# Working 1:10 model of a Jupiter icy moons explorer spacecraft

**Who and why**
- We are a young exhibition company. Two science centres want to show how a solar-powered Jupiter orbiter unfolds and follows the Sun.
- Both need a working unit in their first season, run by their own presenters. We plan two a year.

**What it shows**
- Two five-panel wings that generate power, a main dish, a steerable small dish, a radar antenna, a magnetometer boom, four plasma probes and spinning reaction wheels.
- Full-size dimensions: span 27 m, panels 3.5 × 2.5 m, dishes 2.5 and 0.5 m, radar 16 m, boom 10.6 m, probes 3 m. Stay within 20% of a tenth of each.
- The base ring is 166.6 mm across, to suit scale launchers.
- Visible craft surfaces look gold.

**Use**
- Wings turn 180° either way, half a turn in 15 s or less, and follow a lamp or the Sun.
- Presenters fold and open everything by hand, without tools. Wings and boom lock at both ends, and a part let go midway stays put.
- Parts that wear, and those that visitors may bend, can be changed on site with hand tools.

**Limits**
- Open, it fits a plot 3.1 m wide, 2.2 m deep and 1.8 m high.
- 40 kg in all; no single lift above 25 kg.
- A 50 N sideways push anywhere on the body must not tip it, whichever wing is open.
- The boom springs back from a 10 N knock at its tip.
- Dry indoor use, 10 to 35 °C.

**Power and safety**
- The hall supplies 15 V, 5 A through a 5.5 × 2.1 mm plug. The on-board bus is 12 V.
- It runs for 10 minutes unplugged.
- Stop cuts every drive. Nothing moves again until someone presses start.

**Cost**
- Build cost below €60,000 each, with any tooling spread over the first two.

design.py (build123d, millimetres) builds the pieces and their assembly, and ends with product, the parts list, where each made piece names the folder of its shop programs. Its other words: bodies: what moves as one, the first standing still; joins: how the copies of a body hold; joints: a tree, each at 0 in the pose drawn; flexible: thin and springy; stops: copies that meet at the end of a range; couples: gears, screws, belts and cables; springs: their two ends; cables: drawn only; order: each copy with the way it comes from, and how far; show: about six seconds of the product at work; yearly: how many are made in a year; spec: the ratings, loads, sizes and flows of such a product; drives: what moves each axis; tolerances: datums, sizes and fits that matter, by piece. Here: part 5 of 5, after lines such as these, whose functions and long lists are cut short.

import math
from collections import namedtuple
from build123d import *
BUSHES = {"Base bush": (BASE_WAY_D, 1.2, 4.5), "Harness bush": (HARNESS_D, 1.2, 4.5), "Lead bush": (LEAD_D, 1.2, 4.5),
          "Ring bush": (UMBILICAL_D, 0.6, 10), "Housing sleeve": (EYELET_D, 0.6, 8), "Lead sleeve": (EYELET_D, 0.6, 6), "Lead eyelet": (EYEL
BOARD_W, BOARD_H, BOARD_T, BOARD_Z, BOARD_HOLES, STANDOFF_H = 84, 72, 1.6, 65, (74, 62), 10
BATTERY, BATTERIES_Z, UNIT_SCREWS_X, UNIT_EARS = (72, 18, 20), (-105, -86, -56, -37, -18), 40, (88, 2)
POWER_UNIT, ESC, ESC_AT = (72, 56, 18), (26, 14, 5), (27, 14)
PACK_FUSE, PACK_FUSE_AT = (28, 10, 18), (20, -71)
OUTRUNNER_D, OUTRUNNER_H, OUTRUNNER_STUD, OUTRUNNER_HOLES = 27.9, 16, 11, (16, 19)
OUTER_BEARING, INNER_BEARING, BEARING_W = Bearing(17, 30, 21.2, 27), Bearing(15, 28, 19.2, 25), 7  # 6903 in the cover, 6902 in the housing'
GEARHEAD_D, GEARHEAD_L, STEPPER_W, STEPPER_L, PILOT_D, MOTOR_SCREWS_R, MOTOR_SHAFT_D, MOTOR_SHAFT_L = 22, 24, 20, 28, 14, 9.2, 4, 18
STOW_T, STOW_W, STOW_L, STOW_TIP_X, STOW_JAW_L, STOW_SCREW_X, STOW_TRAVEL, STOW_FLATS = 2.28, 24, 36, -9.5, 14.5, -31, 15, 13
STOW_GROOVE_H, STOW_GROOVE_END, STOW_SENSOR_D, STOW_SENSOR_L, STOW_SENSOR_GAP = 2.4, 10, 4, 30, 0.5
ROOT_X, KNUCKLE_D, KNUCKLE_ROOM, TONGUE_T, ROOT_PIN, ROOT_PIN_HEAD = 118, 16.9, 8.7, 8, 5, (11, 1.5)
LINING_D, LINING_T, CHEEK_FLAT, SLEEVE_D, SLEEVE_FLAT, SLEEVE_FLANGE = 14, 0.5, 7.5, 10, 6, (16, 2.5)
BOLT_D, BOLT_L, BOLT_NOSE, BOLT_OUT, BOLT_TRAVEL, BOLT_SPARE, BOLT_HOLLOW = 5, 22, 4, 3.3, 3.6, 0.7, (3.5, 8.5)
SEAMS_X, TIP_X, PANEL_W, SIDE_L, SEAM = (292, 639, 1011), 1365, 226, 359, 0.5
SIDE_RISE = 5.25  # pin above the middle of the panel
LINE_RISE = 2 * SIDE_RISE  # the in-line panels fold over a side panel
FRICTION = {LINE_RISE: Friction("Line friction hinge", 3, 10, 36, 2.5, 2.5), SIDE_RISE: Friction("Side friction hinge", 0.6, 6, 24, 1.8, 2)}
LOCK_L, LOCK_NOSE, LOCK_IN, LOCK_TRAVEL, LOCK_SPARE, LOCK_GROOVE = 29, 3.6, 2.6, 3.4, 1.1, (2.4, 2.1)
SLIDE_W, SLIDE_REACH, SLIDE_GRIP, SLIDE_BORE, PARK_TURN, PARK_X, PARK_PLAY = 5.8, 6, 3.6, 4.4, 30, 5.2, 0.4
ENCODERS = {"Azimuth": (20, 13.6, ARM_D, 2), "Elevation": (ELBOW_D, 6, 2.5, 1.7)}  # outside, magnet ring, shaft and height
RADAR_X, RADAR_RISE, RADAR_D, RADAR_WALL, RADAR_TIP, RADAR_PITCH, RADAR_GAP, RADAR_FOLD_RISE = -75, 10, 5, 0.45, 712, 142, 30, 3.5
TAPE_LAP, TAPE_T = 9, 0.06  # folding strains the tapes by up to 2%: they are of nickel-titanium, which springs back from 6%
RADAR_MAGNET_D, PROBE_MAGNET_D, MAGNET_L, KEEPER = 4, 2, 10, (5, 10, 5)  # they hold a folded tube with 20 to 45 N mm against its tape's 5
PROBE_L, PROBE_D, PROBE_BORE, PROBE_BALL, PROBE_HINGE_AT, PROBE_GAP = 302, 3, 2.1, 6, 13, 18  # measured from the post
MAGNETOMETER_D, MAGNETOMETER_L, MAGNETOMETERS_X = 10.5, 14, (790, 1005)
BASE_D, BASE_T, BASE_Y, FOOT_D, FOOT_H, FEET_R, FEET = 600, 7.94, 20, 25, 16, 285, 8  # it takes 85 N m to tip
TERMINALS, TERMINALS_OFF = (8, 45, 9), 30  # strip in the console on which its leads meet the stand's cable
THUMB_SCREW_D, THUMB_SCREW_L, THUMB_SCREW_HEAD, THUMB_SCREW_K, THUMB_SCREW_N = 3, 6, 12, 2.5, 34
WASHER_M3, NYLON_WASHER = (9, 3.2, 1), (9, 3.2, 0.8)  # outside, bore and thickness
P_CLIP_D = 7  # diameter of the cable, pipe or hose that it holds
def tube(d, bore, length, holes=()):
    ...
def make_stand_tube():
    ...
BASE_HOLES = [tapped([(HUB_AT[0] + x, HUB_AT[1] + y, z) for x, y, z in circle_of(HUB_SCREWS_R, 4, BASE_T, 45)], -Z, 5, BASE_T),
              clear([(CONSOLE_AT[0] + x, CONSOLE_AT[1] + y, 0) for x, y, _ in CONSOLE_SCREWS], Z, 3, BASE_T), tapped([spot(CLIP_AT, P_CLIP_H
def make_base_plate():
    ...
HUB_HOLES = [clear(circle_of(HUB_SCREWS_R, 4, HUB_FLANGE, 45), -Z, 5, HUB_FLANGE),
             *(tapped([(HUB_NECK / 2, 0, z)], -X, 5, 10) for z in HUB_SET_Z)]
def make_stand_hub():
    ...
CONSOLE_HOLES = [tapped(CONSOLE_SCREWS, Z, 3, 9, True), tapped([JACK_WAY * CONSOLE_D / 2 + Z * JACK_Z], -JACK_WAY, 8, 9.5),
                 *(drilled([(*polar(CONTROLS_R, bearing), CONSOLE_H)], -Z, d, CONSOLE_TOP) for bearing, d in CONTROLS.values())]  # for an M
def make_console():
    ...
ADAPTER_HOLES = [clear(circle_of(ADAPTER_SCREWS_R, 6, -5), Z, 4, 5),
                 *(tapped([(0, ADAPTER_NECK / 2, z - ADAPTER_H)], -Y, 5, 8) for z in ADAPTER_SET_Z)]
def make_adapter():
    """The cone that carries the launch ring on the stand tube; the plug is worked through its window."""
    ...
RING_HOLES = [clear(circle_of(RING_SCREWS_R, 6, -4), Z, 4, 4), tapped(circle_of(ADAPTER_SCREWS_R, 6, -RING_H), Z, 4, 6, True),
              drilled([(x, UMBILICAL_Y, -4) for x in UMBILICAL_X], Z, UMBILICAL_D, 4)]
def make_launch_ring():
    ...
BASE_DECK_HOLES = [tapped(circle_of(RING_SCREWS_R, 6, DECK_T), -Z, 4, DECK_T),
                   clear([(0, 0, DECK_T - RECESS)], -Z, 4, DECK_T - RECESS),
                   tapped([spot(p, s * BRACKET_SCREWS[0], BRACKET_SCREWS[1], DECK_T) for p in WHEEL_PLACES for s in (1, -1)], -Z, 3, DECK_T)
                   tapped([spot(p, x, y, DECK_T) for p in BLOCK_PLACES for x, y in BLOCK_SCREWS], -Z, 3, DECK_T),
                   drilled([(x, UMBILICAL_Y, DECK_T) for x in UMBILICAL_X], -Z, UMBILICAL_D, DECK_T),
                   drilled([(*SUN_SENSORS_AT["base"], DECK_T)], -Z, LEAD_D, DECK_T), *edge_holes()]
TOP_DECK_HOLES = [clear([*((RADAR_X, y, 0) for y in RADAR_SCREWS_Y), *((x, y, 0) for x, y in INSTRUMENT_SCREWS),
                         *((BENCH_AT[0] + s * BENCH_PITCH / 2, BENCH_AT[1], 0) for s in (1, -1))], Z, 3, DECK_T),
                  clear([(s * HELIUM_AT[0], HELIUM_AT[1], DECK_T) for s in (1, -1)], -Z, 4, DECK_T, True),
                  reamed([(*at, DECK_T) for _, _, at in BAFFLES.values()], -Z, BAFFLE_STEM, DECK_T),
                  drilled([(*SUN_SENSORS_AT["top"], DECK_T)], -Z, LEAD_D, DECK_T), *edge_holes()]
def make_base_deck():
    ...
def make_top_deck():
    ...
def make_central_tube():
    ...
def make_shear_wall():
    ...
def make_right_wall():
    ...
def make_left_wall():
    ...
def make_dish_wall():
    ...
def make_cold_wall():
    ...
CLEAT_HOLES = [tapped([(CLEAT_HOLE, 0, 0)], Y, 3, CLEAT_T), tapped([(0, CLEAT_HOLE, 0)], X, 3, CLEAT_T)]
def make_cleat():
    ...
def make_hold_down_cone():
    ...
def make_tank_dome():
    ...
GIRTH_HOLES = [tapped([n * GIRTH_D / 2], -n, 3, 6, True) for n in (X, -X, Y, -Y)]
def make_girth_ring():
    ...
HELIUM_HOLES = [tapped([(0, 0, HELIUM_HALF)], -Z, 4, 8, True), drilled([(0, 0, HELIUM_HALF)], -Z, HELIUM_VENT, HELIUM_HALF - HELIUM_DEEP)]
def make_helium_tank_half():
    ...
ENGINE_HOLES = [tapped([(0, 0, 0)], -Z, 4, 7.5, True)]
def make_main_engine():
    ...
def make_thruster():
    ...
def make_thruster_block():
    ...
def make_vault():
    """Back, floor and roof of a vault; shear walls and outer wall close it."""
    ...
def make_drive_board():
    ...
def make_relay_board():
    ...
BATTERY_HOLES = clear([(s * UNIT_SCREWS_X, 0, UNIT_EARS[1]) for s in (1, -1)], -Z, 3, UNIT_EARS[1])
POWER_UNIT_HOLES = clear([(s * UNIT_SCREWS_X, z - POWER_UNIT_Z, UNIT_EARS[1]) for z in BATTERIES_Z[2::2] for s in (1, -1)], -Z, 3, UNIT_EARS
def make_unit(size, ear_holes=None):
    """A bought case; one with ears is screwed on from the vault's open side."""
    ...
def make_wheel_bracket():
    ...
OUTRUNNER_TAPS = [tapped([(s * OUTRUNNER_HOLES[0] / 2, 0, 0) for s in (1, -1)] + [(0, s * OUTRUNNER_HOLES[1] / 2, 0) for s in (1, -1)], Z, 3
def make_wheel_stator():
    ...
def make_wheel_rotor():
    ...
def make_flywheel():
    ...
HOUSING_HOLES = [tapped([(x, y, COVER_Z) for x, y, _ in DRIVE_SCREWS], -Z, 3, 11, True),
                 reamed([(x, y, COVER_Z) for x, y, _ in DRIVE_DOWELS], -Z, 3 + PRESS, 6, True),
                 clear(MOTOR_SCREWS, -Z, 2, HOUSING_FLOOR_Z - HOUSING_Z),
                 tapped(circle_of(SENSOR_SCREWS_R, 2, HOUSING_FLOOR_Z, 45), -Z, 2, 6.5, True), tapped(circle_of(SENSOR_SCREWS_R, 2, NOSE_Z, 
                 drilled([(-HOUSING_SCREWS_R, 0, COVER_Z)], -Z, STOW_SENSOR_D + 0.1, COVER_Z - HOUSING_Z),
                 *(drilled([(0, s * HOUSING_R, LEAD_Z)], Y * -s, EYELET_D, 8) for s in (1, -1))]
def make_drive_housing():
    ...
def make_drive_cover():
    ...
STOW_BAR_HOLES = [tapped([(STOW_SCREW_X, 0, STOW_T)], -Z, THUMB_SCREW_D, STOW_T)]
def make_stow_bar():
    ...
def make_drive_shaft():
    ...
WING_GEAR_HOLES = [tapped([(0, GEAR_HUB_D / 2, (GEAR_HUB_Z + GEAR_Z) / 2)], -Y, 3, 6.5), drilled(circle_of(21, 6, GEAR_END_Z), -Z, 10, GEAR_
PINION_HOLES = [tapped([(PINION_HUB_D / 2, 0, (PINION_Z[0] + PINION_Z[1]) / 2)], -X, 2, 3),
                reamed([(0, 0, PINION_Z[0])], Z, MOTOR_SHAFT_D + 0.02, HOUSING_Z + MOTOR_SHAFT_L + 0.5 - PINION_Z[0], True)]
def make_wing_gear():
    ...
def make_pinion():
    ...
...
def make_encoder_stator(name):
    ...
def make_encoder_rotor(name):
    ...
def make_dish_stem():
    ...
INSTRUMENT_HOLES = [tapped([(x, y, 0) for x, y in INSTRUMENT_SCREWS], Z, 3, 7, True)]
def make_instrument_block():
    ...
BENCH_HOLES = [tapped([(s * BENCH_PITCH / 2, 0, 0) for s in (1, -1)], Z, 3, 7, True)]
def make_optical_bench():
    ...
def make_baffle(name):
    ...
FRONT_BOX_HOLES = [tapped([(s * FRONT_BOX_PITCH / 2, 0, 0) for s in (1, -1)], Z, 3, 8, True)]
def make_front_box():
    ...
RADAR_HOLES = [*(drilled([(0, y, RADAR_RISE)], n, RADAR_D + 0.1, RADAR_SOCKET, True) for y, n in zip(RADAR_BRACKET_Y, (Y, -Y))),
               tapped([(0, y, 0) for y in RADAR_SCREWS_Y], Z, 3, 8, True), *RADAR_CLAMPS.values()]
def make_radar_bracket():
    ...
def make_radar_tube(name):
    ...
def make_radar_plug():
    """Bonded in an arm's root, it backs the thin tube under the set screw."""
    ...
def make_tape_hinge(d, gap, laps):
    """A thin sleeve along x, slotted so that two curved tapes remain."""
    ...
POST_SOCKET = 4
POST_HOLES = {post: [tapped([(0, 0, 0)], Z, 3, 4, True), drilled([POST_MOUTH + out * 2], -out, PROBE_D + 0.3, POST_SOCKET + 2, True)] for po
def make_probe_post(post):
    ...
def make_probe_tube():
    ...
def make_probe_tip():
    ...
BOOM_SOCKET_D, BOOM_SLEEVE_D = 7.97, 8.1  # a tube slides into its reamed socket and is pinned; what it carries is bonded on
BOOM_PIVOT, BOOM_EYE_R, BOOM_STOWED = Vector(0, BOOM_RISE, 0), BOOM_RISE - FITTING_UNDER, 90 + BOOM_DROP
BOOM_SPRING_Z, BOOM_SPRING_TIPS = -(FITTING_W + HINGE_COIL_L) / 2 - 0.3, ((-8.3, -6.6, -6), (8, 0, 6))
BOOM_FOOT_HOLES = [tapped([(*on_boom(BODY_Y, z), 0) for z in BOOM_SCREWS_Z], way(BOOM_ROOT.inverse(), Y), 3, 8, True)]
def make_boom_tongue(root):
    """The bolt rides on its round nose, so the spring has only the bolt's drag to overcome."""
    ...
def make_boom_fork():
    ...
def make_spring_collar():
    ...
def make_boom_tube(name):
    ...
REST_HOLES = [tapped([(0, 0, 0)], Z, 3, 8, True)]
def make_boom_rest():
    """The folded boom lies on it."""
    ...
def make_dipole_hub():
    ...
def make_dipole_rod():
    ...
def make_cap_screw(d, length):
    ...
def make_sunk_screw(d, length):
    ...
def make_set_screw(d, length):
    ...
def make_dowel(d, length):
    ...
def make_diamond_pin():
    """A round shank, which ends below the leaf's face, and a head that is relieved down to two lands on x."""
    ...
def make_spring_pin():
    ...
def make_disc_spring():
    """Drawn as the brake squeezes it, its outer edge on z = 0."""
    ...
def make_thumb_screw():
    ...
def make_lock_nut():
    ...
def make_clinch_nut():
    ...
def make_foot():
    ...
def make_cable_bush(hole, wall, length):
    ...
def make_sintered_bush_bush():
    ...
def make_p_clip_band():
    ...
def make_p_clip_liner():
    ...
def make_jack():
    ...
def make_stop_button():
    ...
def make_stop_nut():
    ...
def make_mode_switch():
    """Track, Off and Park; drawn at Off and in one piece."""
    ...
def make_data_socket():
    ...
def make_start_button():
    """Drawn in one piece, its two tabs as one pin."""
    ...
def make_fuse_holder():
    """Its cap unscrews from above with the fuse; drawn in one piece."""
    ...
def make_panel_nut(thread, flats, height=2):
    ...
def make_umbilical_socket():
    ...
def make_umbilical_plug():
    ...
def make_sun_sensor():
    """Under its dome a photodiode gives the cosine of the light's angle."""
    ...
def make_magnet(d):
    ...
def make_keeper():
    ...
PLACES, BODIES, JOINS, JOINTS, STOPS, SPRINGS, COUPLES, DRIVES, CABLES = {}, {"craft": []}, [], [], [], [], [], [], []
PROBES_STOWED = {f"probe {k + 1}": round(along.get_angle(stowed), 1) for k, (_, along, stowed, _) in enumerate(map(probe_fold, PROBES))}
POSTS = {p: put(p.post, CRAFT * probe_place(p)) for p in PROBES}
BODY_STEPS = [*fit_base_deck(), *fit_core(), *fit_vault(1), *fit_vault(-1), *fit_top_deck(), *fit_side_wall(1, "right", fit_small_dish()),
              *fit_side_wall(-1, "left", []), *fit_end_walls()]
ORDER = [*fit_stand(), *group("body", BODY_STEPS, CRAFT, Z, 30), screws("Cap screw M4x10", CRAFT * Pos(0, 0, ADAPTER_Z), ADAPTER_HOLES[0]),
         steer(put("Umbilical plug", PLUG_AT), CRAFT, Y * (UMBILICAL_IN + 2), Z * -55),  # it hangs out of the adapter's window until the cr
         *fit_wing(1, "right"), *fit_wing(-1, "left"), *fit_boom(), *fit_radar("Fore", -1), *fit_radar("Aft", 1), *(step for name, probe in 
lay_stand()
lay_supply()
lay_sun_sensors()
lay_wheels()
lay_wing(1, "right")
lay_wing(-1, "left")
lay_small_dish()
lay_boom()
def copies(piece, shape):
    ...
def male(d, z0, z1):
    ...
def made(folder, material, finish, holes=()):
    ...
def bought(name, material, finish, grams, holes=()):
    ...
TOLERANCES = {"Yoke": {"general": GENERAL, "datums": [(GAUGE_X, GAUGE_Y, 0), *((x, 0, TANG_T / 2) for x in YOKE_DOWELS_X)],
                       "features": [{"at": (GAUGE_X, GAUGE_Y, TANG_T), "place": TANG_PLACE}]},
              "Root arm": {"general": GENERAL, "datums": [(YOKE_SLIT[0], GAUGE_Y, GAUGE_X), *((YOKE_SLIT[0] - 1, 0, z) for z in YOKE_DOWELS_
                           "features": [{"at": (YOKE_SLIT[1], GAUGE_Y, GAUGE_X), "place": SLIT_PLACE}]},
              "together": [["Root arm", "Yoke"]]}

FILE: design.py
AL, AL7075, AL5052, BRASS = "aluminium 6061-T6", "aluminium 7075-T6", "aluminium 5052-H32", "brass C360"
STEEL, STAINLESS, ALLOY = "mild steel S235", "stainless steel 303", "alloy steel 42CrMo4"  # the last is bought quenched and tempered
GOLD, BARE, BLACK, ANODISED = "gold", "aluminium", "black paint", "black anodised"
WING_MOTOR = "hybrid stepper motor size 8, 1.8 degrees, 0.6 A, 0.016 N m, with planetary gearbox 49:1"
ARM_MOTOR = "geared stepper motor 15 mm, 12 V 0.25 A, gearbox 100:1"
ELBOW_MOTOR = "geared stepper motor 10 mm, 12 V 0.15 A, gearbox 100:1"
WHEEL_MOTOR = "brushless wheel motor 28 x 16, 350 KV, 12 V 1.5 A, with M5 stud"
RESOLVER = "pancake resolver encoder 40 mm, bore 17, absolute, 5 V, sine and cosine outputs"
SLIP_RING = "capsule slip ring 16 mm, 4 ways of 2 A"
MODE_SWITCH, DATA_SOCKET = "miniature toggle switch, on-off-on, 2 poles, 3 A, with M6 bush and nut", "round data socket, 4 pins, keyed, with M12 thread and nut"
START_BUTTON, FUSE_HOLDER = "start button for a 12 mm hole, momentary, 1 NO, 24 V 2 A", "panel fuse holder with M12 thread and nut, and fuse 5 x 20, T 5 A"
UMBILICAL = "latching plug and socket, keyed, 12 ways at 3 mm pitch, 8 A"
LINE_FRICTION, SIDE_FRICTION = (f"torque hinge {unit.torque} N m, barrel {unit.d} x {unit.length}, flags for M{unit.screw}" for unit in FRICTION.values())
AZIMUTH_ENCODER, ELEVATION_ENCODER = (f"magnetic ring encoder {d} mm, absolute, 5 V, sine and cosine outputs" for d, *_ in ENCODERS.values())
P_CLIP = f"P-clip {P_CLIP_D} mm, band 12 wide, rubber-lined steel, M5"
STOP_BUTTON = "mushroom stop button for a 16 mm hole, twist release, 1 NC, 24 V 10 A"


def named(ending, value):
    return {j["name"]: value for j in JOINTS if j["name"].endswith(ending)}


RELEASED = {**{f"{j['name']}.slide": LOCK_TRAVEL for j in JOINTS if j["type"] == "turn-slide"}, **named("latch", BOLT_TRAVEL)}
STOWING = [{**named("side panel", 180), **named("fold 3", 180), "boom elbow 2": 180, **dict(list(PROBES_STOWED.items())[2:])},
           {**named("outer panel", 180), **named("fold 2", 180), **dict(list(PROBES_STOWED.items())[:2])}, {**named("centre panel", 180), "boom elbow 1": 180},
           {**named("inner panel", 90), **named("fold 1", 180), "boom root": BOOM_STOWED}, named("root hinge", 90), named("inner panel", 180)]
OPENING = [named("inner panel", 90), *(dict.fromkeys(move, 0) for move in STOWING[-2::-1])]
TRACKING = {"right wing": 180, "left wing": -180, "small dish azimuth": -60, "small dish elevation": 90, **{f"reaction wheel {k}": 1440 for k in (1, 2, 3, 4)}}


def worked(moves):
    """The moves with their times. A lock is drawn only when its hinge's turn comes, and let in as soon as that hinge has reached its end;
    the inner panel has two locks and moves twice, so meanwhile their slides are tipped into their notches."""
    def tipped(locks, turn):
        return {lock.replace(".slide", ".turn"): turn for lock in sorted(locks) if "inner" in lock}

    steps, drawn = [], set()
    for k, move in enumerate([*moves, {}]):
        hinges = [*move, *(name for before in moves[:k] for name in before if any(name in later for later in moves[k:]))]
        needed = {lock for lock in RELEASED for name in hinges if lock.startswith(name.removesuffix(" hinge"))}
        slid = {lock: RELEASED[lock] * (lock in needed) for lock in sorted(drawn ^ needed)}
        steps += [(tipped(drawn - needed, 0), 0.05), (slid, 0.05), (tipped(needed - drawn, PARK_TURN), 0.05), (move, 0.3)]
        drawn = needed
    return [step for step in steps if step[0]]


SHOW = [(named("stow lock", STOW_TRAVEL), 0.1), *worked(STOWING), *worked(OPENING), (named("stow lock", 0), 0.1), (TRACKING, 1.5)]
STANDARDS = {"Cap screw": "ISO4762", "Sunk screw": "ISO10642", "Set screw": "ISO4026", "Dowel": "ISO2338"}
PAINTED = ("Cap screw M2.5x16", "Cap screw M3x6", "Cap screw M3x8", "Cap screw M3x10", "Cap screw M3x16", "Cap screw M4x10", "Cap screw M4x16", "Dowel 4x16")  # gold paint where they show, once they are in

if __name__ == "__main__":
    assembly = Compound(children=[
        *copies("Base plate", make_base_plate()),  # Base plate
        *copies("Stand hub", make_stand_hub()),  # Stand hub
        *copies("Console", make_console()),  # Console
        *copies("Stand tube", make_stand_tube()),  # Stand tube
        *copies("Adapter", make_adapter()),  # Adapter
        *copies("Launch ring", make_launch_ring()),  # Launch ring
        *copies("Base deck", make_base_deck()),  # Base deck
        *copies("Top deck", make_top_deck()),  # Top deck
        *copies("Central tube", make_central_tube()),  # Central tube
        *copies("Shear wall", make_shear_wall()),  # Shear wall
        *copies("Right wall", make_right_wall()),  # Right wall
        *copies("Left wall", make_left_wall()),  # Left wall
        *copies("Dish wall", make_dish_wall()),  # Dish wall
        *copies("Cold wall", make_cold_wall()),  # Cold wall
        *copies("Cleat", make_cleat()),  # Cleat
        *copies("Hold-down cone", make_hold_down_cone()),  # Hold-down cone
        *copies("Tank dome", make_tank_dome()),  # Tank dome
        *copies("Girth ring", make_girth_ring()),  # Girth ring
        *copies("Helium tank half", make_helium_tank_half()),  # Helium tank half
        *copies("Main engine", make_main_engine()),  # Main engine
        *copies("Thruster block", make_thruster_block()),  # Thruster block
        *copies("Thruster", make_thruster()),  # Thruster
        *copies("Vault", make_vault()),  # Vault
        *copies("Drive board", make_drive_board()),  # Drive board
        *copies("Relay board", make_relay_board()),  # Relay board
        *copies("Wheel bracket", make_wheel_bracket()),  # Wheel bracket
        *copies("Flywheel", make_flywheel()),  # Flywheel
        *copies("Drive housing", make_drive_housing()),  # Drive housing
        *copies("Drive cover", make_drive_cover()),  # Drive cover
        *copies("Stow bar", make_stow_bar()),  # Stow bar
        *copies("Drive shaft", make_drive_shaft()),  # Drive shaft
        *copies("Wing gear", make_wing_gear()),  # Wing gear
        *copies("Pinion", make_pinion()),  # Pinion
        *copies("Root arm", make_root_arm()),  # Root arm
        *copies("Brake sleeve", make_brake_sleeve()),  # Brake sleeve
        *copies("Root pin", make_root_pin()),  # Root pin
        *copies("Latch knob", make_latch_knob()),  # Latch knob
        *copies("Latch bolt", make_latch_bolt()),  # Latch bolt
        *copies("Bolt spring", make_bolt_spring()),  # Bolt spring
        *copies("Yoke", make_yoke()),  # Yoke
        *copies("Inner frame", make_panel_frame("Inner")),  # Inner frame
        *copies("Inner skin", make_panel_skin("Inner")),  # Inner skin
        *copies("Centre frame", make_panel_frame("Centre")),  # Centre frame
        *copies("Centre skin", make_panel_skin("Centre")),  # Centre skin
        *copies("Outer frame", make_panel_frame("Outer")),  # Outer frame
        *copies("Outer skin", make_panel_skin("Outer")),  # Outer skin
        *copies("Side frame", make_panel_frame("Side")),  # Side frame
        *copies("Side skin", make_panel_skin("Side")),  # Side skin
        *copies("Line fork", make_line_fork()),  # Line fork
        *copies("Line tongue", make_line_tongue()),  # Line tongue
        *copies("Side fork", make_side_fork()),  # Side fork
        *copies("Side tongue", make_side_tongue()),  # Side tongue
        *copies("Floating line fork", make_floating_line_fork()),  # Floating line fork
        *copies("Floating side fork", make_floating_side_fork()),  # Floating side fork
        *copies("Yoke tongue", make_yoke_tongue()),  # Yoke tongue
        *copies("Boom fork", make_boom_fork()),  # Boom fork
        *copies("Boom tongue", make_boom_tongue(False)),  # Boom tongue
        *copies("Boom root tongue", make_boom_tongue(True)),  # Boom root tongue
        *copies("Spring collar", make_spring_collar()),  # Spring collar
        *copies("Lock pin", make_lock_pin()),  # Lock pin
        *copies("Lock slide", make_lock_slide()),  # Lock slide
        *copies("Lock spring", make_lock_spring()),  # Lock spring
        *copies("Main dish", make_main_dish()),  # Main dish
        *copies("Dish hub", make_dish_hub()),  # Dish hub
        *copies("Feed horn", make_feed_horn()),  # Feed horn
        *copies("Subreflector", make_subreflector()),  # Subreflector
        *copies("Arm mount", make_arm_mount()),  # Arm mount
        *copies("Arm coupling", make_arm_coupling()),  # Arm coupling
        *copies("Dish arm", make_dish_arm()),  # Dish arm
        *copies("Dish elbow", make_dish_elbow()),  # Dish elbow
        *copies("Dish stem", make_dish_stem()),  # Dish stem
        *copies("Small dish", make_small_dish()),  # Small dish
        *copies("Instrument block", make_instrument_block()),  # Instrument block
        *copies("Optical bench", make_optical_bench()),  # Optical bench
        *copies("Front box", make_front_box()),  # Front box
        *copies("Camera baffle", make_baffle("Camera baffle")),  # Camera baffle
        *copies("Altimeter baffle", make_baffle("Altimeter baffle")),  # Altimeter baffle
        *copies("Particle sensor", make_baffle("Particle sensor")),  # Particle sensor
        *copies("Radar bracket", make_radar_bracket()),  # Radar bracket
        *copies("Fore radar root", make_radar_tube("Fore radar root")),  # Fore radar root
        *copies("Aft radar root", make_radar_tube("Aft radar root")),  # Aft radar root
        *copies("Radar segment", make_radar_tube("Radar segment")),  # Radar segment
        *copies("Radar tip", make_radar_tube("Radar tip")),  # Radar tip
        *copies("Radar plug", make_radar_plug()),  # Radar plug
        *copies("Probe post", make_probe_post("Probe post")),  # Probe post
        *copies("Low probe post", make_probe_post("Low probe post")),  # Low probe post
        *copies("Probe tube", make_probe_tube()),  # Probe tube
        *copies("Probe tip", make_probe_tip()),  # Probe tip
        *copies("Boom rest", make_boom_rest()),  # Boom rest
        *copies("Inner boom tube", make_boom_tube("Inner boom tube")),  # Inner boom tube
        *copies("Middle boom tube", make_boom_tube("Middle boom tube")),  # Middle boom tube
        *copies("Outer boom tube", make_boom_tube("Outer boom tube")),  # Outer boom tube
        *copies("Dipole hub", make_dipole_hub()),  # Dipole hub
        *copies("Dipole rod", make_dipole_rod()),  # Dipole rod
        *copies("Inner core", make_panel_core("Inner")),  # Inner core
        *copies("Centre core", make_panel_core("Centre")),  # Centre core
        *copies("Outer core", make_panel_core("Outer")),  # Outer core
        *copies("Side core", make_panel_core("Side")),  # Side core
        *copies("Cell laminate", make_cell_laminate()),  # Cell laminate
        *copies("Wing motor", make_wing_motor()),  # Wing motor
        *copies("Wing motor shaft", make_d_shaft(MOTOR_SHAFT_D, MOTOR_SHAFT_L)),  # Wing motor shaft
        *copies("Resolver stator", make_resolver_stator()),  # Resolver stator
        *copies("Resolver rotor", make_resolver_rotor()),  # Resolver rotor
        *copies("Slip ring case", make_slip_ring_case()),  # Slip ring case
        *copies("Slip ring rotor", make_slip_ring_rotor()),  # Slip ring rotor
        *copies("Bearing outer ring", make_bearing_ring(OUTER_BEARING.ring + 0.1, OUTER_BEARING.outside)),  # Bearing outer ring
        *copies("Bearing inner ring", make_bearing_ring(OUTER_BEARING.bore, OUTER_BEARING.ring)),  # Bearing inner ring
        *copies("Nose bearing outer ring", make_bearing_ring(INNER_BEARING.ring + 0.1, INNER_BEARING.outside)),  # Nose bearing outer ring
        *copies("Nose bearing inner ring", make_bearing_ring(INNER_BEARING.bore, INNER_BEARING.ring)),  # Nose bearing inner ring
        *copies("Arm motor", make_arm_motor()),  # Arm motor
        *copies("Arm motor shaft", make_d_shaft(ARM_MOTOR_SHAFT, 12)),  # Arm motor shaft
        *copies("Elbow motor", make_elbow_motor()),  # Elbow motor
        *copies("Elbow motor shaft", make_d_shaft(2.5, 10)),  # Elbow motor shaft
        *copies("Azimuth encoder", make_encoder_stator("Azimuth")),  # Azimuth encoder
        *copies("Azimuth encoder ring", make_encoder_rotor("Azimuth")),  # Azimuth encoder ring
        *copies("Elevation encoder", make_encoder_stator("Elevation")),  # Elevation encoder
        *copies("Elevation encoder ring", make_encoder_rotor("Elevation")),  # Elevation encoder ring
        *copies("Stow sensor", tube(STOW_SENSOR_D, 0, STOW_SENSOR_L)),  # Stow sensor
        *copies("Sun sensor", make_sun_sensor()),  # Sun sensor
        *copies("Wheel stator", make_wheel_stator()),  # Wheel stator
        *copies("Wheel rotor", make_wheel_rotor()),  # Wheel rotor
        *copies("Wheel controller", make_unit(ESC)),  # Wheel controller
        *copies("Battery module", make_unit(BATTERY, BATTERY_HOLES)),  # Battery module
        *copies("Power unit", make_unit(POWER_UNIT, POWER_UNIT_HOLES)),  # Power unit
        *copies("Pack fuse", make_unit(PACK_FUSE)),  # Pack fuse
        *copies("Magnetometer", tube(MAGNETOMETER_D, BOOM_SLEEVE_D, MAGNETOMETER_L)),  # Magnetometer
        *copies("Panel spring", make_torsion_spring(PANEL_SPRING_TIPS)),  # Panel spring
        *copies("Line friction hinge barrel", make_friction_half(LINE_RISE, -1)),  # Line friction hinge barrel
        *copies("Line friction hinge shaft", make_friction_half(LINE_RISE, 1)),  # Line friction hinge shaft
        *copies("Side friction hinge barrel", make_friction_half(SIDE_RISE, -1)),  # Side friction hinge barrel
        *copies("Side friction hinge shaft", make_friction_half(SIDE_RISE, 1)),  # Side friction hinge shaft
        *copies("Boom spring", make_torsion_spring(BOOM_SPRING_TIPS)),  # Boom spring
        *copies("Disc spring", make_disc_spring()),  # Disc spring
        *copies("Spring pin", make_spring_pin()),  # Spring pin
        *copies("Diamond pin", make_diamond_pin()),  # Diamond pin
        *copies("Brake lining", tube(LINING_D, ROOT_PIN + 0.2, LINING_T)),  # Brake lining
        *copies("Radar magnet", make_magnet(RADAR_MAGNET_D)),  # Radar magnet
        *copies("Probe magnet", make_magnet(PROBE_MAGNET_D)),  # Probe magnet
        *copies("Keeper magnet", make_keeper()),  # Keeper magnet

        *copies("Radar hinge", make_tape_hinge(RADAR_D, RADAR_GAP, (TAPE_LAP, TAPE_LAP))),  # Radar hinge
        *copies("Probe hinge", make_tape_hinge(PROBE_D, PROBE_GAP, (PROBE_HINGE_AT - PROBE_GAP / 2 + POST_SOCKET, TAPE_LAP))),  # Probe hinge
        *copies("Stop button", make_stop_button()),  # Stop button
        *copies("Stop button nut", make_stop_nut()),  # Stop button nut
        *copies("Start button", make_start_button()),  # Start button
        *copies("Start button nut", make_panel_nut(12, 14, 3)),  # Start button nut
        *copies("Fuse holder", make_fuse_holder()),  # Fuse holder
        *copies("Fuse holder nut", make_panel_nut(12, 14, 3)),  # Fuse holder nut
        *copies("Mode switch", make_mode_switch()),  # Mode switch
        *copies("Mode switch nut", make_panel_nut(6, 8)),  # Mode switch nut
        *copies("Data socket", make_data_socket()),  # Data socket
        *copies("Data socket nut", make_panel_nut(12, 14)),  # Data socket nut
        *copies("Umbilical socket", make_umbilical_socket()),  # Umbilical socket
        *copies("Terminal strip", make_unit(TERMINALS)),  # Terminal strip
        *copies("Umbilical plug", make_umbilical_plug()),  # Umbilical plug
        *copies("Base bush", make_cable_bush(*BUSHES["Base bush"])),  # Base bush
        *copies("Harness bush", make_cable_bush(*BUSHES["Harness bush"])),  # Harness bush
        *copies("Lead bush", make_cable_bush(*BUSHES["Lead bush"])),  # Lead bush
        *copies("Ring bush", make_cable_bush(*BUSHES["Ring bush"])),  # Ring bush
        *copies("Housing sleeve", make_cable_bush(*BUSHES["Housing sleeve"])),  # Housing sleeve
        *copies("Lead sleeve", make_cable_bush(*BUSHES["Lead sleeve"])),  # Lead sleeve
        *copies("Lead eyelet", make_cable_bush(*BUSHES["Lead eyelet"])),  # Lead eyelet
        *copies("Supply socket", make_jack()),  # Supply socket
        *copies("Foot", make_foot()),  # Foot
        *copies("Standoff", tube(4.2, 3, STANDOFF_H)),  # Standoff
        *copies("Lock nut M5", make_lock_nut()),  # Lock nut M5
        *copies("Thumb screw", make_thumb_screw()),  # Thumb screw
        *copies("Nylon washer", tube(*NYLON_WASHER)),  # Nylon washer
        *copies("Washer M3", tube(*WASHER_M3)),  # Washer M3
        *copies("Clinch nut", make_clinch_nut()),  # Clinch nut
        *copies("Pinion bush", make_sintered_bush_bush()),  # Pinion bush
        *copies("P-clip band", make_p_clip_band()),  # P-clip band
        *copies("P-clip liner", make_p_clip_liner()),  # P-clip liner
        *copies("Cap screw M2x10", make_cap_screw(2, 10)),  # Cap screw M2x10
        *copies("Cap screw M2x5", make_cap_screw(2, 5)),  # Cap screw M2x5
        *copies("Cap screw M2x6", make_cap_screw(2, 6)),  # Cap screw M2x6
        *copies("Cap screw M2x8", make_cap_screw(2, 8)),  # Cap screw M2x8
        *copies("Cap screw M2.5x16", make_cap_screw(2.5, 16)),  # Cap screw M2.5x16
        *copies("Cap screw M3x10", make_cap_screw(3, 10)),  # Cap screw M3x10
        *copies("Cap screw M3x12", make_cap_screw(3, 12)),  # Cap screw M3x12
        *copies("Cap screw M3x16", make_cap_screw(3, 16)),  # Cap screw M3x16
        *copies("Cap screw M3x5", make_cap_screw(3, 5)),  # Cap screw M3x5
        *copies("Cap screw M3x6", make_cap_screw(3, 6)),  # Cap screw M3x6
        *copies("Cap screw M3x8", make_cap_screw(3, 8)),  # Cap screw M3x8
        *copies("Cap screw M4x10", make_cap_screw(4, 10)),  # Cap screw M4x10
        *copies("Cap screw M4x16", make_cap_screw(4, 16)),  # Cap screw M4x16
        *copies("Cap screw M5x16", make_cap_screw(5, 16)),  # Cap screw M5x16
        *copies("Cap screw M5x8", make_cap_screw(5, 8)),  # Cap screw M5x8
        *copies("Cap screw M6x40", make_cap_screw(6, 40)),  # Cap screw M6x40
        *copies("Dowel 2x5", make_dowel(2, 5)),  # Dowel 2x5
        *copies("Dowel 2x20", make_dowel(2, 20)),  # Dowel 2x20
        *copies("Dowel 3x12", make_dowel(3, 12)),  # Dowel 3x12
        *copies("Dowel 3x30", make_dowel(3, 30)),  # Dowel 3x30
        *copies("Dowel 3x40", make_dowel(3, 40)),  # Dowel 3x40
        *copies("Dowel 4x16", make_dowel(4, 16)),  # Dowel 4x16
        *copies("Set screw M2.5x4", make_set_screw(2.5, 4)),  # Set screw M2.5x4
        *copies("Set screw M2x3", make_set_screw(2, 3)),  # Set screw M2x3
        *copies("Set screw M2x4", make_set_screw(2, 4)),  # Set screw M2x4
        *copies("Set screw M3x4", make_set_screw(3, 4)),  # Set screw M3x4
        *copies("Set screw M3x6", make_set_screw(3, 6)),  # Set screw M3x6
        *copies("Set screw M5x10", make_set_screw(5, 10)),  # Set screw M5x10
        *copies("Set screw M5x6", make_set_screw(5, 6)),  # Set screw M5x6
        *copies("Set screw M5x8", make_set_screw(5, 8)),  # Set screw M5x8
        *copies("Sunk screw M2x6", make_sunk_screw(2, 6)),  # Sunk screw M2x6
        *copies("Sunk screw M2.5x8", make_sunk_screw(2.5, 8)),  # Sunk screw M2.5x8
        *copies("Sunk screw M3x10", make_sunk_screw(3, 10)),  # Sunk screw M3x10
        *copies("Sunk screw M3x20", make_sunk_screw(3, 20)),  # Sunk screw M3x20
        *copies("Sunk screw M3x6", make_sunk_screw(3, 6)),  # Sunk screw M3x6
        *copies("Sunk screw M4x12", make_sunk_screw(4, 12)),  # Sunk screw M4x12
    ])

product = {
    "name": "Spacecraft, working model 1:10",
    "yearly": 2,
    "pieces": {
        "Base plate": made("base_plate", STEEL, BLACK, BASE_HOLES),
        "Stand hub": made("stand_hub", STEEL, BLACK, HUB_HOLES),
        "Console": made("console", AL, BLACK, CONSOLE_HOLES),
        "Stand tube": made("stand_tube", "stainless steel 304", GOLD),
        "Adapter": made("adapter", AL, GOLD, ADAPTER_HOLES),
        "Launch ring": made("launch_ring", AL, GOLD, RING_HOLES),
        "Base deck": made("base_deck", AL, GOLD, BASE_DECK_HOLES),
        "Top deck": made("top_deck", AL, GOLD, TOP_DECK_HOLES),
        "Central tube": made("central_tube", AL, ANODISED),
        "Shear wall": made("shear_wall", AL, BARE),
        "Right wall": made("right_wall", AL, GOLD),
        "Left wall": made("left_wall", AL, GOLD),
        "Dish wall": made("dish_wall", AL, GOLD),
        "Cold wall": made("cold_wall", AL, GOLD),
        "Cleat": made("cleat", AL, BARE, CLEAT_HOLES),
        "Hold-down cone": made("hold_down_cone", BRASS, GOLD),
        "Tank dome": made("tank_dome", AL5052, BARE),
        "Girth ring": made("girth_ring", AL, BARE, GIRTH_HOLES),
        "Helium tank half": made("helium_tank_half", AL, BARE, HELIUM_HOLES),
        "Main engine": made("main_engine", BRASS, GOLD, ENGINE_HOLES),
        "Thruster block": made("thruster_block", AL, GOLD),
        "Thruster": made("thruster", BRASS, GOLD),
        "Vault": made("vault", AL5052, BARE),
        "Drive board": made("drive_board", "FR4", "green plastic"),
        "Relay board": made("relay_board", "FR4", "green plastic"),
        "Wheel bracket": made("wheel_bracket", AL5052, BARE),
        "Flywheel": made("flywheel", BRASS, "brass"),
        "Drive housing": made("drive_housing", AL, BARE, HOUSING_HOLES),
        "Drive cover": made("drive_cover", AL, BARE),
        "Stow bar": made("stow_bar", "stainless steel 304", "stainless steel", STOW_BAR_HOLES),
        "Drive shaft": made("drive_shaft", ALLOY, GOLD),
        "Wing gear": made("wing_gear", BRASS, "brass", WING_GEAR_HOLES),
        "Pinion": made("pinion", STAINLESS, "stainless steel", PINION_HOLES),
        "Root arm": made("root_arm", ALLOY, GOLD, ROOT_ARM_HOLES),
        "Brake sleeve": made("brake_sleeve", "phosphor bronze", "bronze"),
        "Root pin": made("root_pin", ALLOY, GOLD, PIVOT_HOLES),
        "Latch knob": made("latch_knob", STAINLESS, GOLD),
        "Latch bolt": made("latch_bolt", ALLOY, "blackened steel"),
        "Bolt spring": made("bolt_spring", "stainless steel 304", "stainless steel"),
        "Yoke": made("yoke", AL7075, GOLD, YOKE_HOLES),
        "Inner frame": made("inner_frame", AL, GOLD, frame_holes("Inner")),
        "Inner skin": made("inner_skin", AL, GOLD),
        "Centre frame": made("centre_frame", AL, GOLD, frame_holes("Centre")),
        "Centre skin": made("centre_skin", AL, GOLD),
        "Outer frame": made("outer_frame", AL, GOLD, frame_holes("Outer")),
        "Outer skin": made("outer_skin", AL, GOLD),
        "Side frame": made("side_frame", AL, GOLD, frame_holes("Side")),
        "Side skin": made("side_skin", AL, GOLD),
        "Line fork": made("line_fork", ALLOY, GOLD, pin_screw_holes(LINE_RISE)),  # its seats bear the wing at every turn
        "Line tongue": made("line_tongue", AL7075, GOLD),
        "Side fork": made("side_fork", AL7075, GOLD, pin_screw_holes(SIDE_RISE)),
        "Side tongue": made("side_tongue", AL7075, GOLD),
        "Floating line fork": made("floating_line_fork", AL7075, GOLD, pin_screw_holes(LINE_RISE)),
        "Floating side fork": made("floating_side_fork", AL7075, GOLD, pin_screw_holes(SIDE_RISE)),
        "Yoke tongue": made("yoke_tongue", AL7075, GOLD),
        "Boom fork": made("boom_fork", AL7075, GOLD),
        "Boom tongue": made("boom_tongue", AL7075, GOLD),
        "Boom root tongue": made("boom_root_tongue", AL7075, GOLD, BOOM_FOOT_HOLES),
        "Spring collar": made("spring_collar", BRASS, GOLD),
        "Lock pin": made("lock_pin", "hardened shaft steel", "ground steel"),
        "Lock slide": made("lock_slide", BRASS, GOLD, SLIDE_HOLES),
        "Lock spring": made("lock_spring", "stainless steel 304", "stainless steel"),
        "Main dish": made("main_dish", AL5052, GOLD),
        "Dish hub": made("dish_hub", AL, GOLD),
        "Feed horn": made("feed_horn", AL, GOLD, HORN_HOLES),
        "Subreflector": made("subreflector", AL, GOLD),
        "Arm mount": made("arm_mount", BRASS, "brass", MOUNT_HOLES),
        "Arm coupling": made("arm_coupling", BRASS, "brass", COUPLING_HOLES),
        "Dish arm": made("dish_arm", AL, GOLD),
        "Dish elbow": made("dish_elbow", AL, GOLD, ELBOW_HOLES),
        "Dish stem": made("dish_stem", AL, GOLD, STEM_HOLES),
        "Small dish": made("small_dish", AL5052, GOLD),
        "Instrument block": made("instrument_block", AL, GOLD, INSTRUMENT_HOLES),
        "Optical bench": made("optical_bench", AL, GOLD, BENCH_HOLES),
        "Front box": made("front_box", AL, GOLD, FRONT_BOX_HOLES),
        "Camera baffle": made("camera_baffle", AL, GOLD),
        "Altimeter baffle": made("altimeter_baffle", AL, GOLD),
        "Particle sensor": made("particle_sensor", AL, GOLD),
        "Radar bracket": made("radar_bracket", "phenolic laminate", GOLD, RADAR_HOLES),  # gold paint, not plating
        "Fore radar root": made("fore_radar_root", AL, GOLD),
        "Aft radar root": made("aft_radar_root", AL, GOLD),
        "Radar segment": made("radar_segment", AL, GOLD),
        "Radar tip": made("radar_tip", AL, GOLD),
        "Radar plug": made("radar_plug", AL, BARE),
        "Probe post": made("probe_post", BRASS, GOLD, POST_HOLES["Probe post"]),
        "Low probe post": made("low_probe_post", BRASS, GOLD, POST_HOLES["Low probe post"]),
        "Probe tube": made("probe_tube", AL, GOLD),
        "Probe tip": made("probe_tip", AL, GOLD),
        "Boom rest": made("boom_rest", AL, GOLD, REST_HOLES),
        "Inner boom tube": made("inner_boom_tube", AL7075, GOLD),
        "Middle boom tube": made("middle_boom_tube", AL7075, GOLD),
        "Outer boom tube": made("outer_boom_tube", AL7075, GOLD),
        "Dipole hub": made("dipole_hub", AL, GOLD),
        "Dipole rod": made("dipole_rod", AL, GOLD),
        # Cores and laminates come cut to their outlines from their makers
        "Inner core": bought("aluminium honeycomb core, 6.35 thick, 50 kg/m3, for the inner panel", "aluminium", BARE, 22),
        "Centre core": bought("aluminium honeycomb core, 6.35 thick, 50 kg/m3, for the centre panel", "aluminium", BARE, 22),
        "Outer core": bought("aluminium honeycomb core, 6.35 thick, 50 kg/m3, for the outer panel", "aluminium", BARE, 22),
        "Side core": bought("aluminium honeycomb core, 6.35 thick, 50 kg/m3, for the side panel", "aluminium", BARE, 22),
        "Cell laminate": bought("thin solar cell laminate 18 V 6 W, 310 x 186, with blocking diode", "silicon on film", "#141826 plastic", 44),
        "Wing motor": bought(WING_MOTOR, "steel", "black paint", 105, WING_MOTOR_HOLES),
        "Wing motor shaft": bought(WING_MOTOR, "steel", "steel", 2.5),
        "Resolver stator": bought(RESOLVER, "steel", "dark grey paint", 18),
        "Resolver rotor": bought(RESOLVER, "steel", "steel", 11),
        "Slip ring case": bought(SLIP_RING, "PBT", "black plastic", 12),
        "Slip ring rotor": bought(SLIP_RING, "brass", "brass", 2),
        "Bearing outer ring": {"bought": "BEARING 6903"},
        "Bearing inner ring": {"bought": "BEARING 6903"},
        "Nose bearing outer ring": {"bought": "BEARING 6902"},
        "Nose bearing inner ring": {"bought": "BEARING 6902"},
        "Arm motor": bought(ARM_MOTOR, "steel", "zinc steel", 17),
        "Arm motor shaft": bought(ARM_MOTOR, "steel", "steel", 1),
        "Elbow motor": bought(ELBOW_MOTOR, "steel", "zinc steel", 6),
        "Elbow motor shaft": bought(ELBOW_MOTOR, "steel", "steel", 0.5),
        "Azimuth encoder": bought(AZIMUTH_ENCODER, "FR4", "green plastic", 0.8),
        "Azimuth encoder ring": bought(AZIMUTH_ENCODER, "bonded ferrite", "dark grey plastic", 0.3),
        "Elevation encoder": bought(ELEVATION_ENCODER, "FR4", GOLD, 0.6),
        "Elevation encoder ring": bought(ELEVATION_ENCODER, "bonded ferrite", "dark grey plastic", 0.1),
        "Stow sensor": bought("inductive proximity sensor 4 mm, plain barrel, range 1 mm, 10 to 30 V, NPN", "stainless steel", "stainless steel", 2.5),
        "Sun sensor": bought("cosine sun sensor 10 mm, photodiode with amplifier, 5 V, analogue output", "aluminium", GOLD, 1.2),
        "Wheel stator": bought(WHEEL_MOTOR, "copper on silicon steel", "copper", 14, OUTRUNNER_TAPS),
        "Wheel rotor": {**bought(WHEEL_MOTOR, "aluminium and steel", "grey anodised", 11), "threads": [male(5, OUTRUNNER_H, OUTRUNNER_H + OUTRUNNER_STUD)]},
        "Wheel controller": bought("brushless speed controller 12 V 20 A, reversible", "FR4", "black plastic", 6),
        "Battery module": bought("lithium-ion battery module 11.1 V 0.6 Ah with protection and thermistor, in a case with two ears", "ABS", "blue plastic", 55),
        "Power unit": bought("solar charge regulator for 3 lithium-ion cells in series: end of charge 12.6 V, charge current 1.5 A at most, thermistor input (0 to 45 C), "
                             "supply input 15 V limited to 4.5 A, fused load outlet 12 V 8 A", "aluminium", "black anodised", 95),
        "Pack fuse": bought("fuse holder with mini blade fuse 10 A", "PA6", "black plastic", 5),
        # A sensor board potted in a sleeve, drawn as one piece
        "Magnetometer": bought("three-axis magnetometer 5 V, I2C, in a sleeve", "brass", GOLD, 3),
        # Torsion springs, tape hinges and the flags of the friction hinges are ordered from their makers to these sizes; coils are drawn as tubes
        "Panel spring": {**bought("torsion spring 0.8 x 6, 15 coils, 250 degrees, short legs", "stainless spring steel 301", GOLD, 1), "flexible": True},
        "Boom spring": {**bought("torsion spring 0.8 x 6, 15 coils, 250 degrees, long legs", "stainless spring steel 301", GOLD, 1), "flexible": True},
        "Radar hinge": {**bought("superelastic tape-spring hinge for 5 mm tube", "nickel-titanium", GOLD, 0.2), "flexible": True},
        "Probe hinge": {**bought("superelastic tape-spring hinge for 3 mm tube", "nickel-titanium", GOLD, 0.1), "flexible": True},
        "Line friction hinge barrel": bought(LINE_FRICTION, "steel", GOLD, 15),
        "Line friction hinge shaft": bought(LINE_FRICTION, "steel", GOLD, 19),
        "Side friction hinge barrel": bought(SIDE_FRICTION, "steel", GOLD, 3.5),
        "Side friction hinge shaft": bought(SIDE_FRICTION, "steel", GOLD, 4.5),
        "Disc spring": bought("disc spring DIN 2093 A, 16 x 8.2 x 0.9, 1010 N", "spring steel 51CrV4", "blackened steel", 1.05),
        "Spring pin": {**bought("slotted spring pin ISO 8752 2.5 x 12, heavy duty, 4.38 kN", "spring steel", GOLD, 0.27), "flexible": True},  # its ends are painted once it is in
        "Diamond pin": bought("diamond locating pin 3 m6 x 12, hardened and ground, with a press-fit shank 4.5 long", "steel", "ground steel", 0.6),
        "Brake lining": bought("friction washer 5.2 x 14 x 0.5, dry", "sintered bronze", "bronze", 0.4),
        "Radar magnet": {"bought": f"MAGNET {RADAR_MAGNET_D}x{MAGNET_L}"},
        "Probe magnet": {"bought": f"MAGNET {PROBE_MAGNET_D}x{MAGNET_L}"},
        "Keeper magnet": bought("neodymium block magnet 10 x 5 x 5, magnetised lengthwise", "neodymium", "nickel", 1.9),
        "Stop button": {**bought(STOP_BUTTON, "PA6", "red plastic", 16), "threads": [male(16, -9.5, -0.5)]},
        "Stop button nut": {**bought(STOP_BUTTON, "PA6", "grey plastic", 1.5), "threads": [{**male(16, 0, 4), "male": False}]},
        "Start button": {**bought(START_BUTTON, "stainless steel 304", "stainless steel", 5.8), "threads": [{**male(12, 0, -12), "pitch": 0.75}]},
        "Start button nut": {**bought(START_BUTTON, "brass", "nickel", 1.1), "threads": [{**male(12, 0, 3), "male": False, "pitch": 0.75}]},
        "Fuse holder": {**bought(FUSE_HOLDER, "PBT", "black plastic", 6), "threads": [male(12, 0, -10)]},
        "Fuse holder nut": {**bought(FUSE_HOLDER, "PBT", "black plastic", 0.3), "threads": [{**male(12, 0, 3), "male": False}]},
        "Mode switch": {**bought(MODE_SWITCH, "brass", "nickel", 5), "threads": [{**male(6, 0.5, 9), "pitch": 0.75}]},
        "Mode switch nut": {**bought(MODE_SWITCH, "brass", "nickel", 0.4), "threads": [{**male(6, 0, 2), "male": False, "pitch": 0.75}]},
        "Data socket": {**bought(DATA_SOCKET, "zinc alloy", "nickel", 6), "threads": [male(12, 0, 9.5)]},
        "Data socket nut": {**bought(DATA_SOCKET, "brass", "nickel", 1), "threads": [{**male(12, 0, 2), "male": False}]},
        "Umbilical socket": bought(UMBILICAL, "PA6", "black plastic", 4),
        "Umbilical plug": bought(UMBILICAL, "PA6", "black plastic", 4),
        "Terminal strip": bought("spring terminal strip, 12 ways at 3.5 mm pitch, 8 A", "PA6", "grey plastic", 7),
        "Base bush": bought("rubber cable bush 24 x 4.5", "rubber NBR", "black rubber", 0.7),
        "Harness bush": bought("rubber cable bush 12.7 x 4.5", "rubber NBR", "black rubber", 0.3),
        "Lead bush": bought("rubber cable bush 8 x 4.5", "rubber NBR", "black rubber", 0.2),
        "Ring bush": bought("rubber cable bush 6.5 x 10", "rubber NBR", "black rubber", 0.2),
        "Housing sleeve": bought("rubber cable bush 4 x 8", "rubber NBR", "black rubber", 0.1),
        "Lead sleeve": bought("rubber cable bush 4 x 6", "rubber NBR", "black rubber", 0.1),
        "Lead eyelet": bought("rubber cable bush 4 x 2", "rubber NBR", "black rubber", 0.1),
        "Supply socket": {"bought": "JACK 5.5x2.1"},
        "Foot": {"bought": f"FOOT {FOOT_D}x{FOOT_H}"},
        "Standoff": {"bought": f"STANDOFF M3x{STANDOFF_H}"},
        "Lock nut M5": {"bought": "ISO7040 M5"},
        "Thumb screw": {**bought("knurled thumb screw M3 x 6, low, head 12 x 2.5", STAINLESS, GOLD, 2.4), "threads": [male(THUMB_SCREW_D, 0, -THUMB_SCREW_L)]},
        "Nylon washer": bought("plastic washer M3, 3.2 x 9 x 0.8, wide, nylon", "PA6", "white plastic", 0.05),
        "Washer M3": bought("thick washer DIN 7349, 3.2 x 9 x 1", "steel", GOLD, 0.44),  # it bridges the root pin's hole under the brake's full force, and is painted once it is in
        "Clinch nut": {"bought": "CLINCH M3"},
        "Pinion bush": bought("sintered bronze bush 4 x 8 x 4", "sintered bronze SINT-A50, oil-soaked", "bronze", 1),
        "P-clip band": bought(P_CLIP, "zinc steel", "zinc steel", 4.7),
        "P-clip liner": {**bought(P_CLIP, "rubber", "black rubber", 0.8), "flexible": True},
        **{name: {"bought": f"{STANDARDS[kind]} {size}", **({"finish": GOLD} if kind == "Sunk screw" or name in PAINTED else {})}
           for name in PLACES for kind, _, size in [name.rpartition(" ")] if kind in STANDARDS},
    },
    "bodies": BODIES,
    "joins": JOINS,
    "joints": JOINTS,
    "stops": STOPS,
    "couples": COUPLES,
    "springs": SPRINGS,
    "drives": DRIVES,
    # 12 V bus from the power unit, 8 A in all. It is fed by the socket (15 V 5 A, through the console's fuse T 5 A), by both wings (18 V 1.7 A each, through the
    # slip rings) and by five battery modules (11.1 V, 3 Ah together, through a 10 A fuse at the pack and two leads of 1.5 mm2). The power unit charges the pack
    # to 12.6 V with 1.5 A at most (0.5 C), and only while the middle module's thermistor, on a pair of its own, reads 0 to 45 C.
    # The whole bus passes the relay on the relay board (1.5 mm2 in, six outlets with a 2 A fuse each: both drive boards and the four wheel controllers).
    # Its coil is fed through a 0.5 A fuse, the stop button (NC) and the mode switch's second pole (open at Off), and from there either through the start button (NO)
    # or through the relay's own second contact. So the stop button or Off cuts every drive, and nothing moves again until both are closed and Start is pressed.
    # The stand's cable is 7 across: 2 x 1 mm2 for the supply (5 A a mm2, 0.25 V lost) and 9 x 0.14 mm2 (relay loop 3, Track, Park and their return, data 3).
    # It parts at the plug under the base deck; from there the supply pair goes to the power unit, and three leads of 3 cores to the relay board and the front board.
    # Each drive board has its own fuse of 2 A, and its controller gives 5 V, 0.1 A, for its sensors. Plugs that fit each other have the same pin-out: JST XH of 2 ways
    # for 12 V, 3 for the relay loop, 4 for motors and 6 for switches; JST PH of 3 ways for serial lines, 4 for 5 V sensors and 5 for the wheels' pulses.
    # Rear board: two A4988 drivers for the wing motors (0.6 A a phase, 4 cores), analogue inputs for their resolvers (4 cores each) and for the sun sensors on cold wall
    # and base deck (3 cores each), inputs for both stow sensors (12 V, 3 cores), I2C for both magnetometers (4 cores along the boom), pulses for the two rear wheel controllers.
    # Front board: two A4988 drivers for the small dish's motors (0.25 and 0.15 A, 4 cores), analogue inputs for their encoders (4 cores) and for the sun sensors on dish wall
    # and top deck, inputs for the mode switch, the data socket's serial line (commands, settings and readings), pulses for the two front wheel controllers.
    # Each wheel controller takes 1.5 A from the bus and feeds its motor by 3 cores. A serial lead of 3 cores links the boards.
    # Track turns the wings to the light, whose angle all round their axis follows from the differences of opposite sun sensors, and the dish to a set bearing;
    # Park brings all four axes to 0, where the stow bars go in. A wing's driver runs only while its sensor sees the stow bar drawn back.
    "cables": CABLES,
    "order": ORDER,
    "tolerances": TOLERANCES,
    "show": [{"move": move, "seconds": seconds} for move, seconds in SHOW],
    "spec": {"grams": 33000, "volts": 12, "size": [2 * TIP_X, None, None],
             "loads": [{"joint": "right root hinge", "newton_metres": 15}, {"joint": "right inner panel", "newton_metres": 11}]},  # a wing's own weight, turned level
}
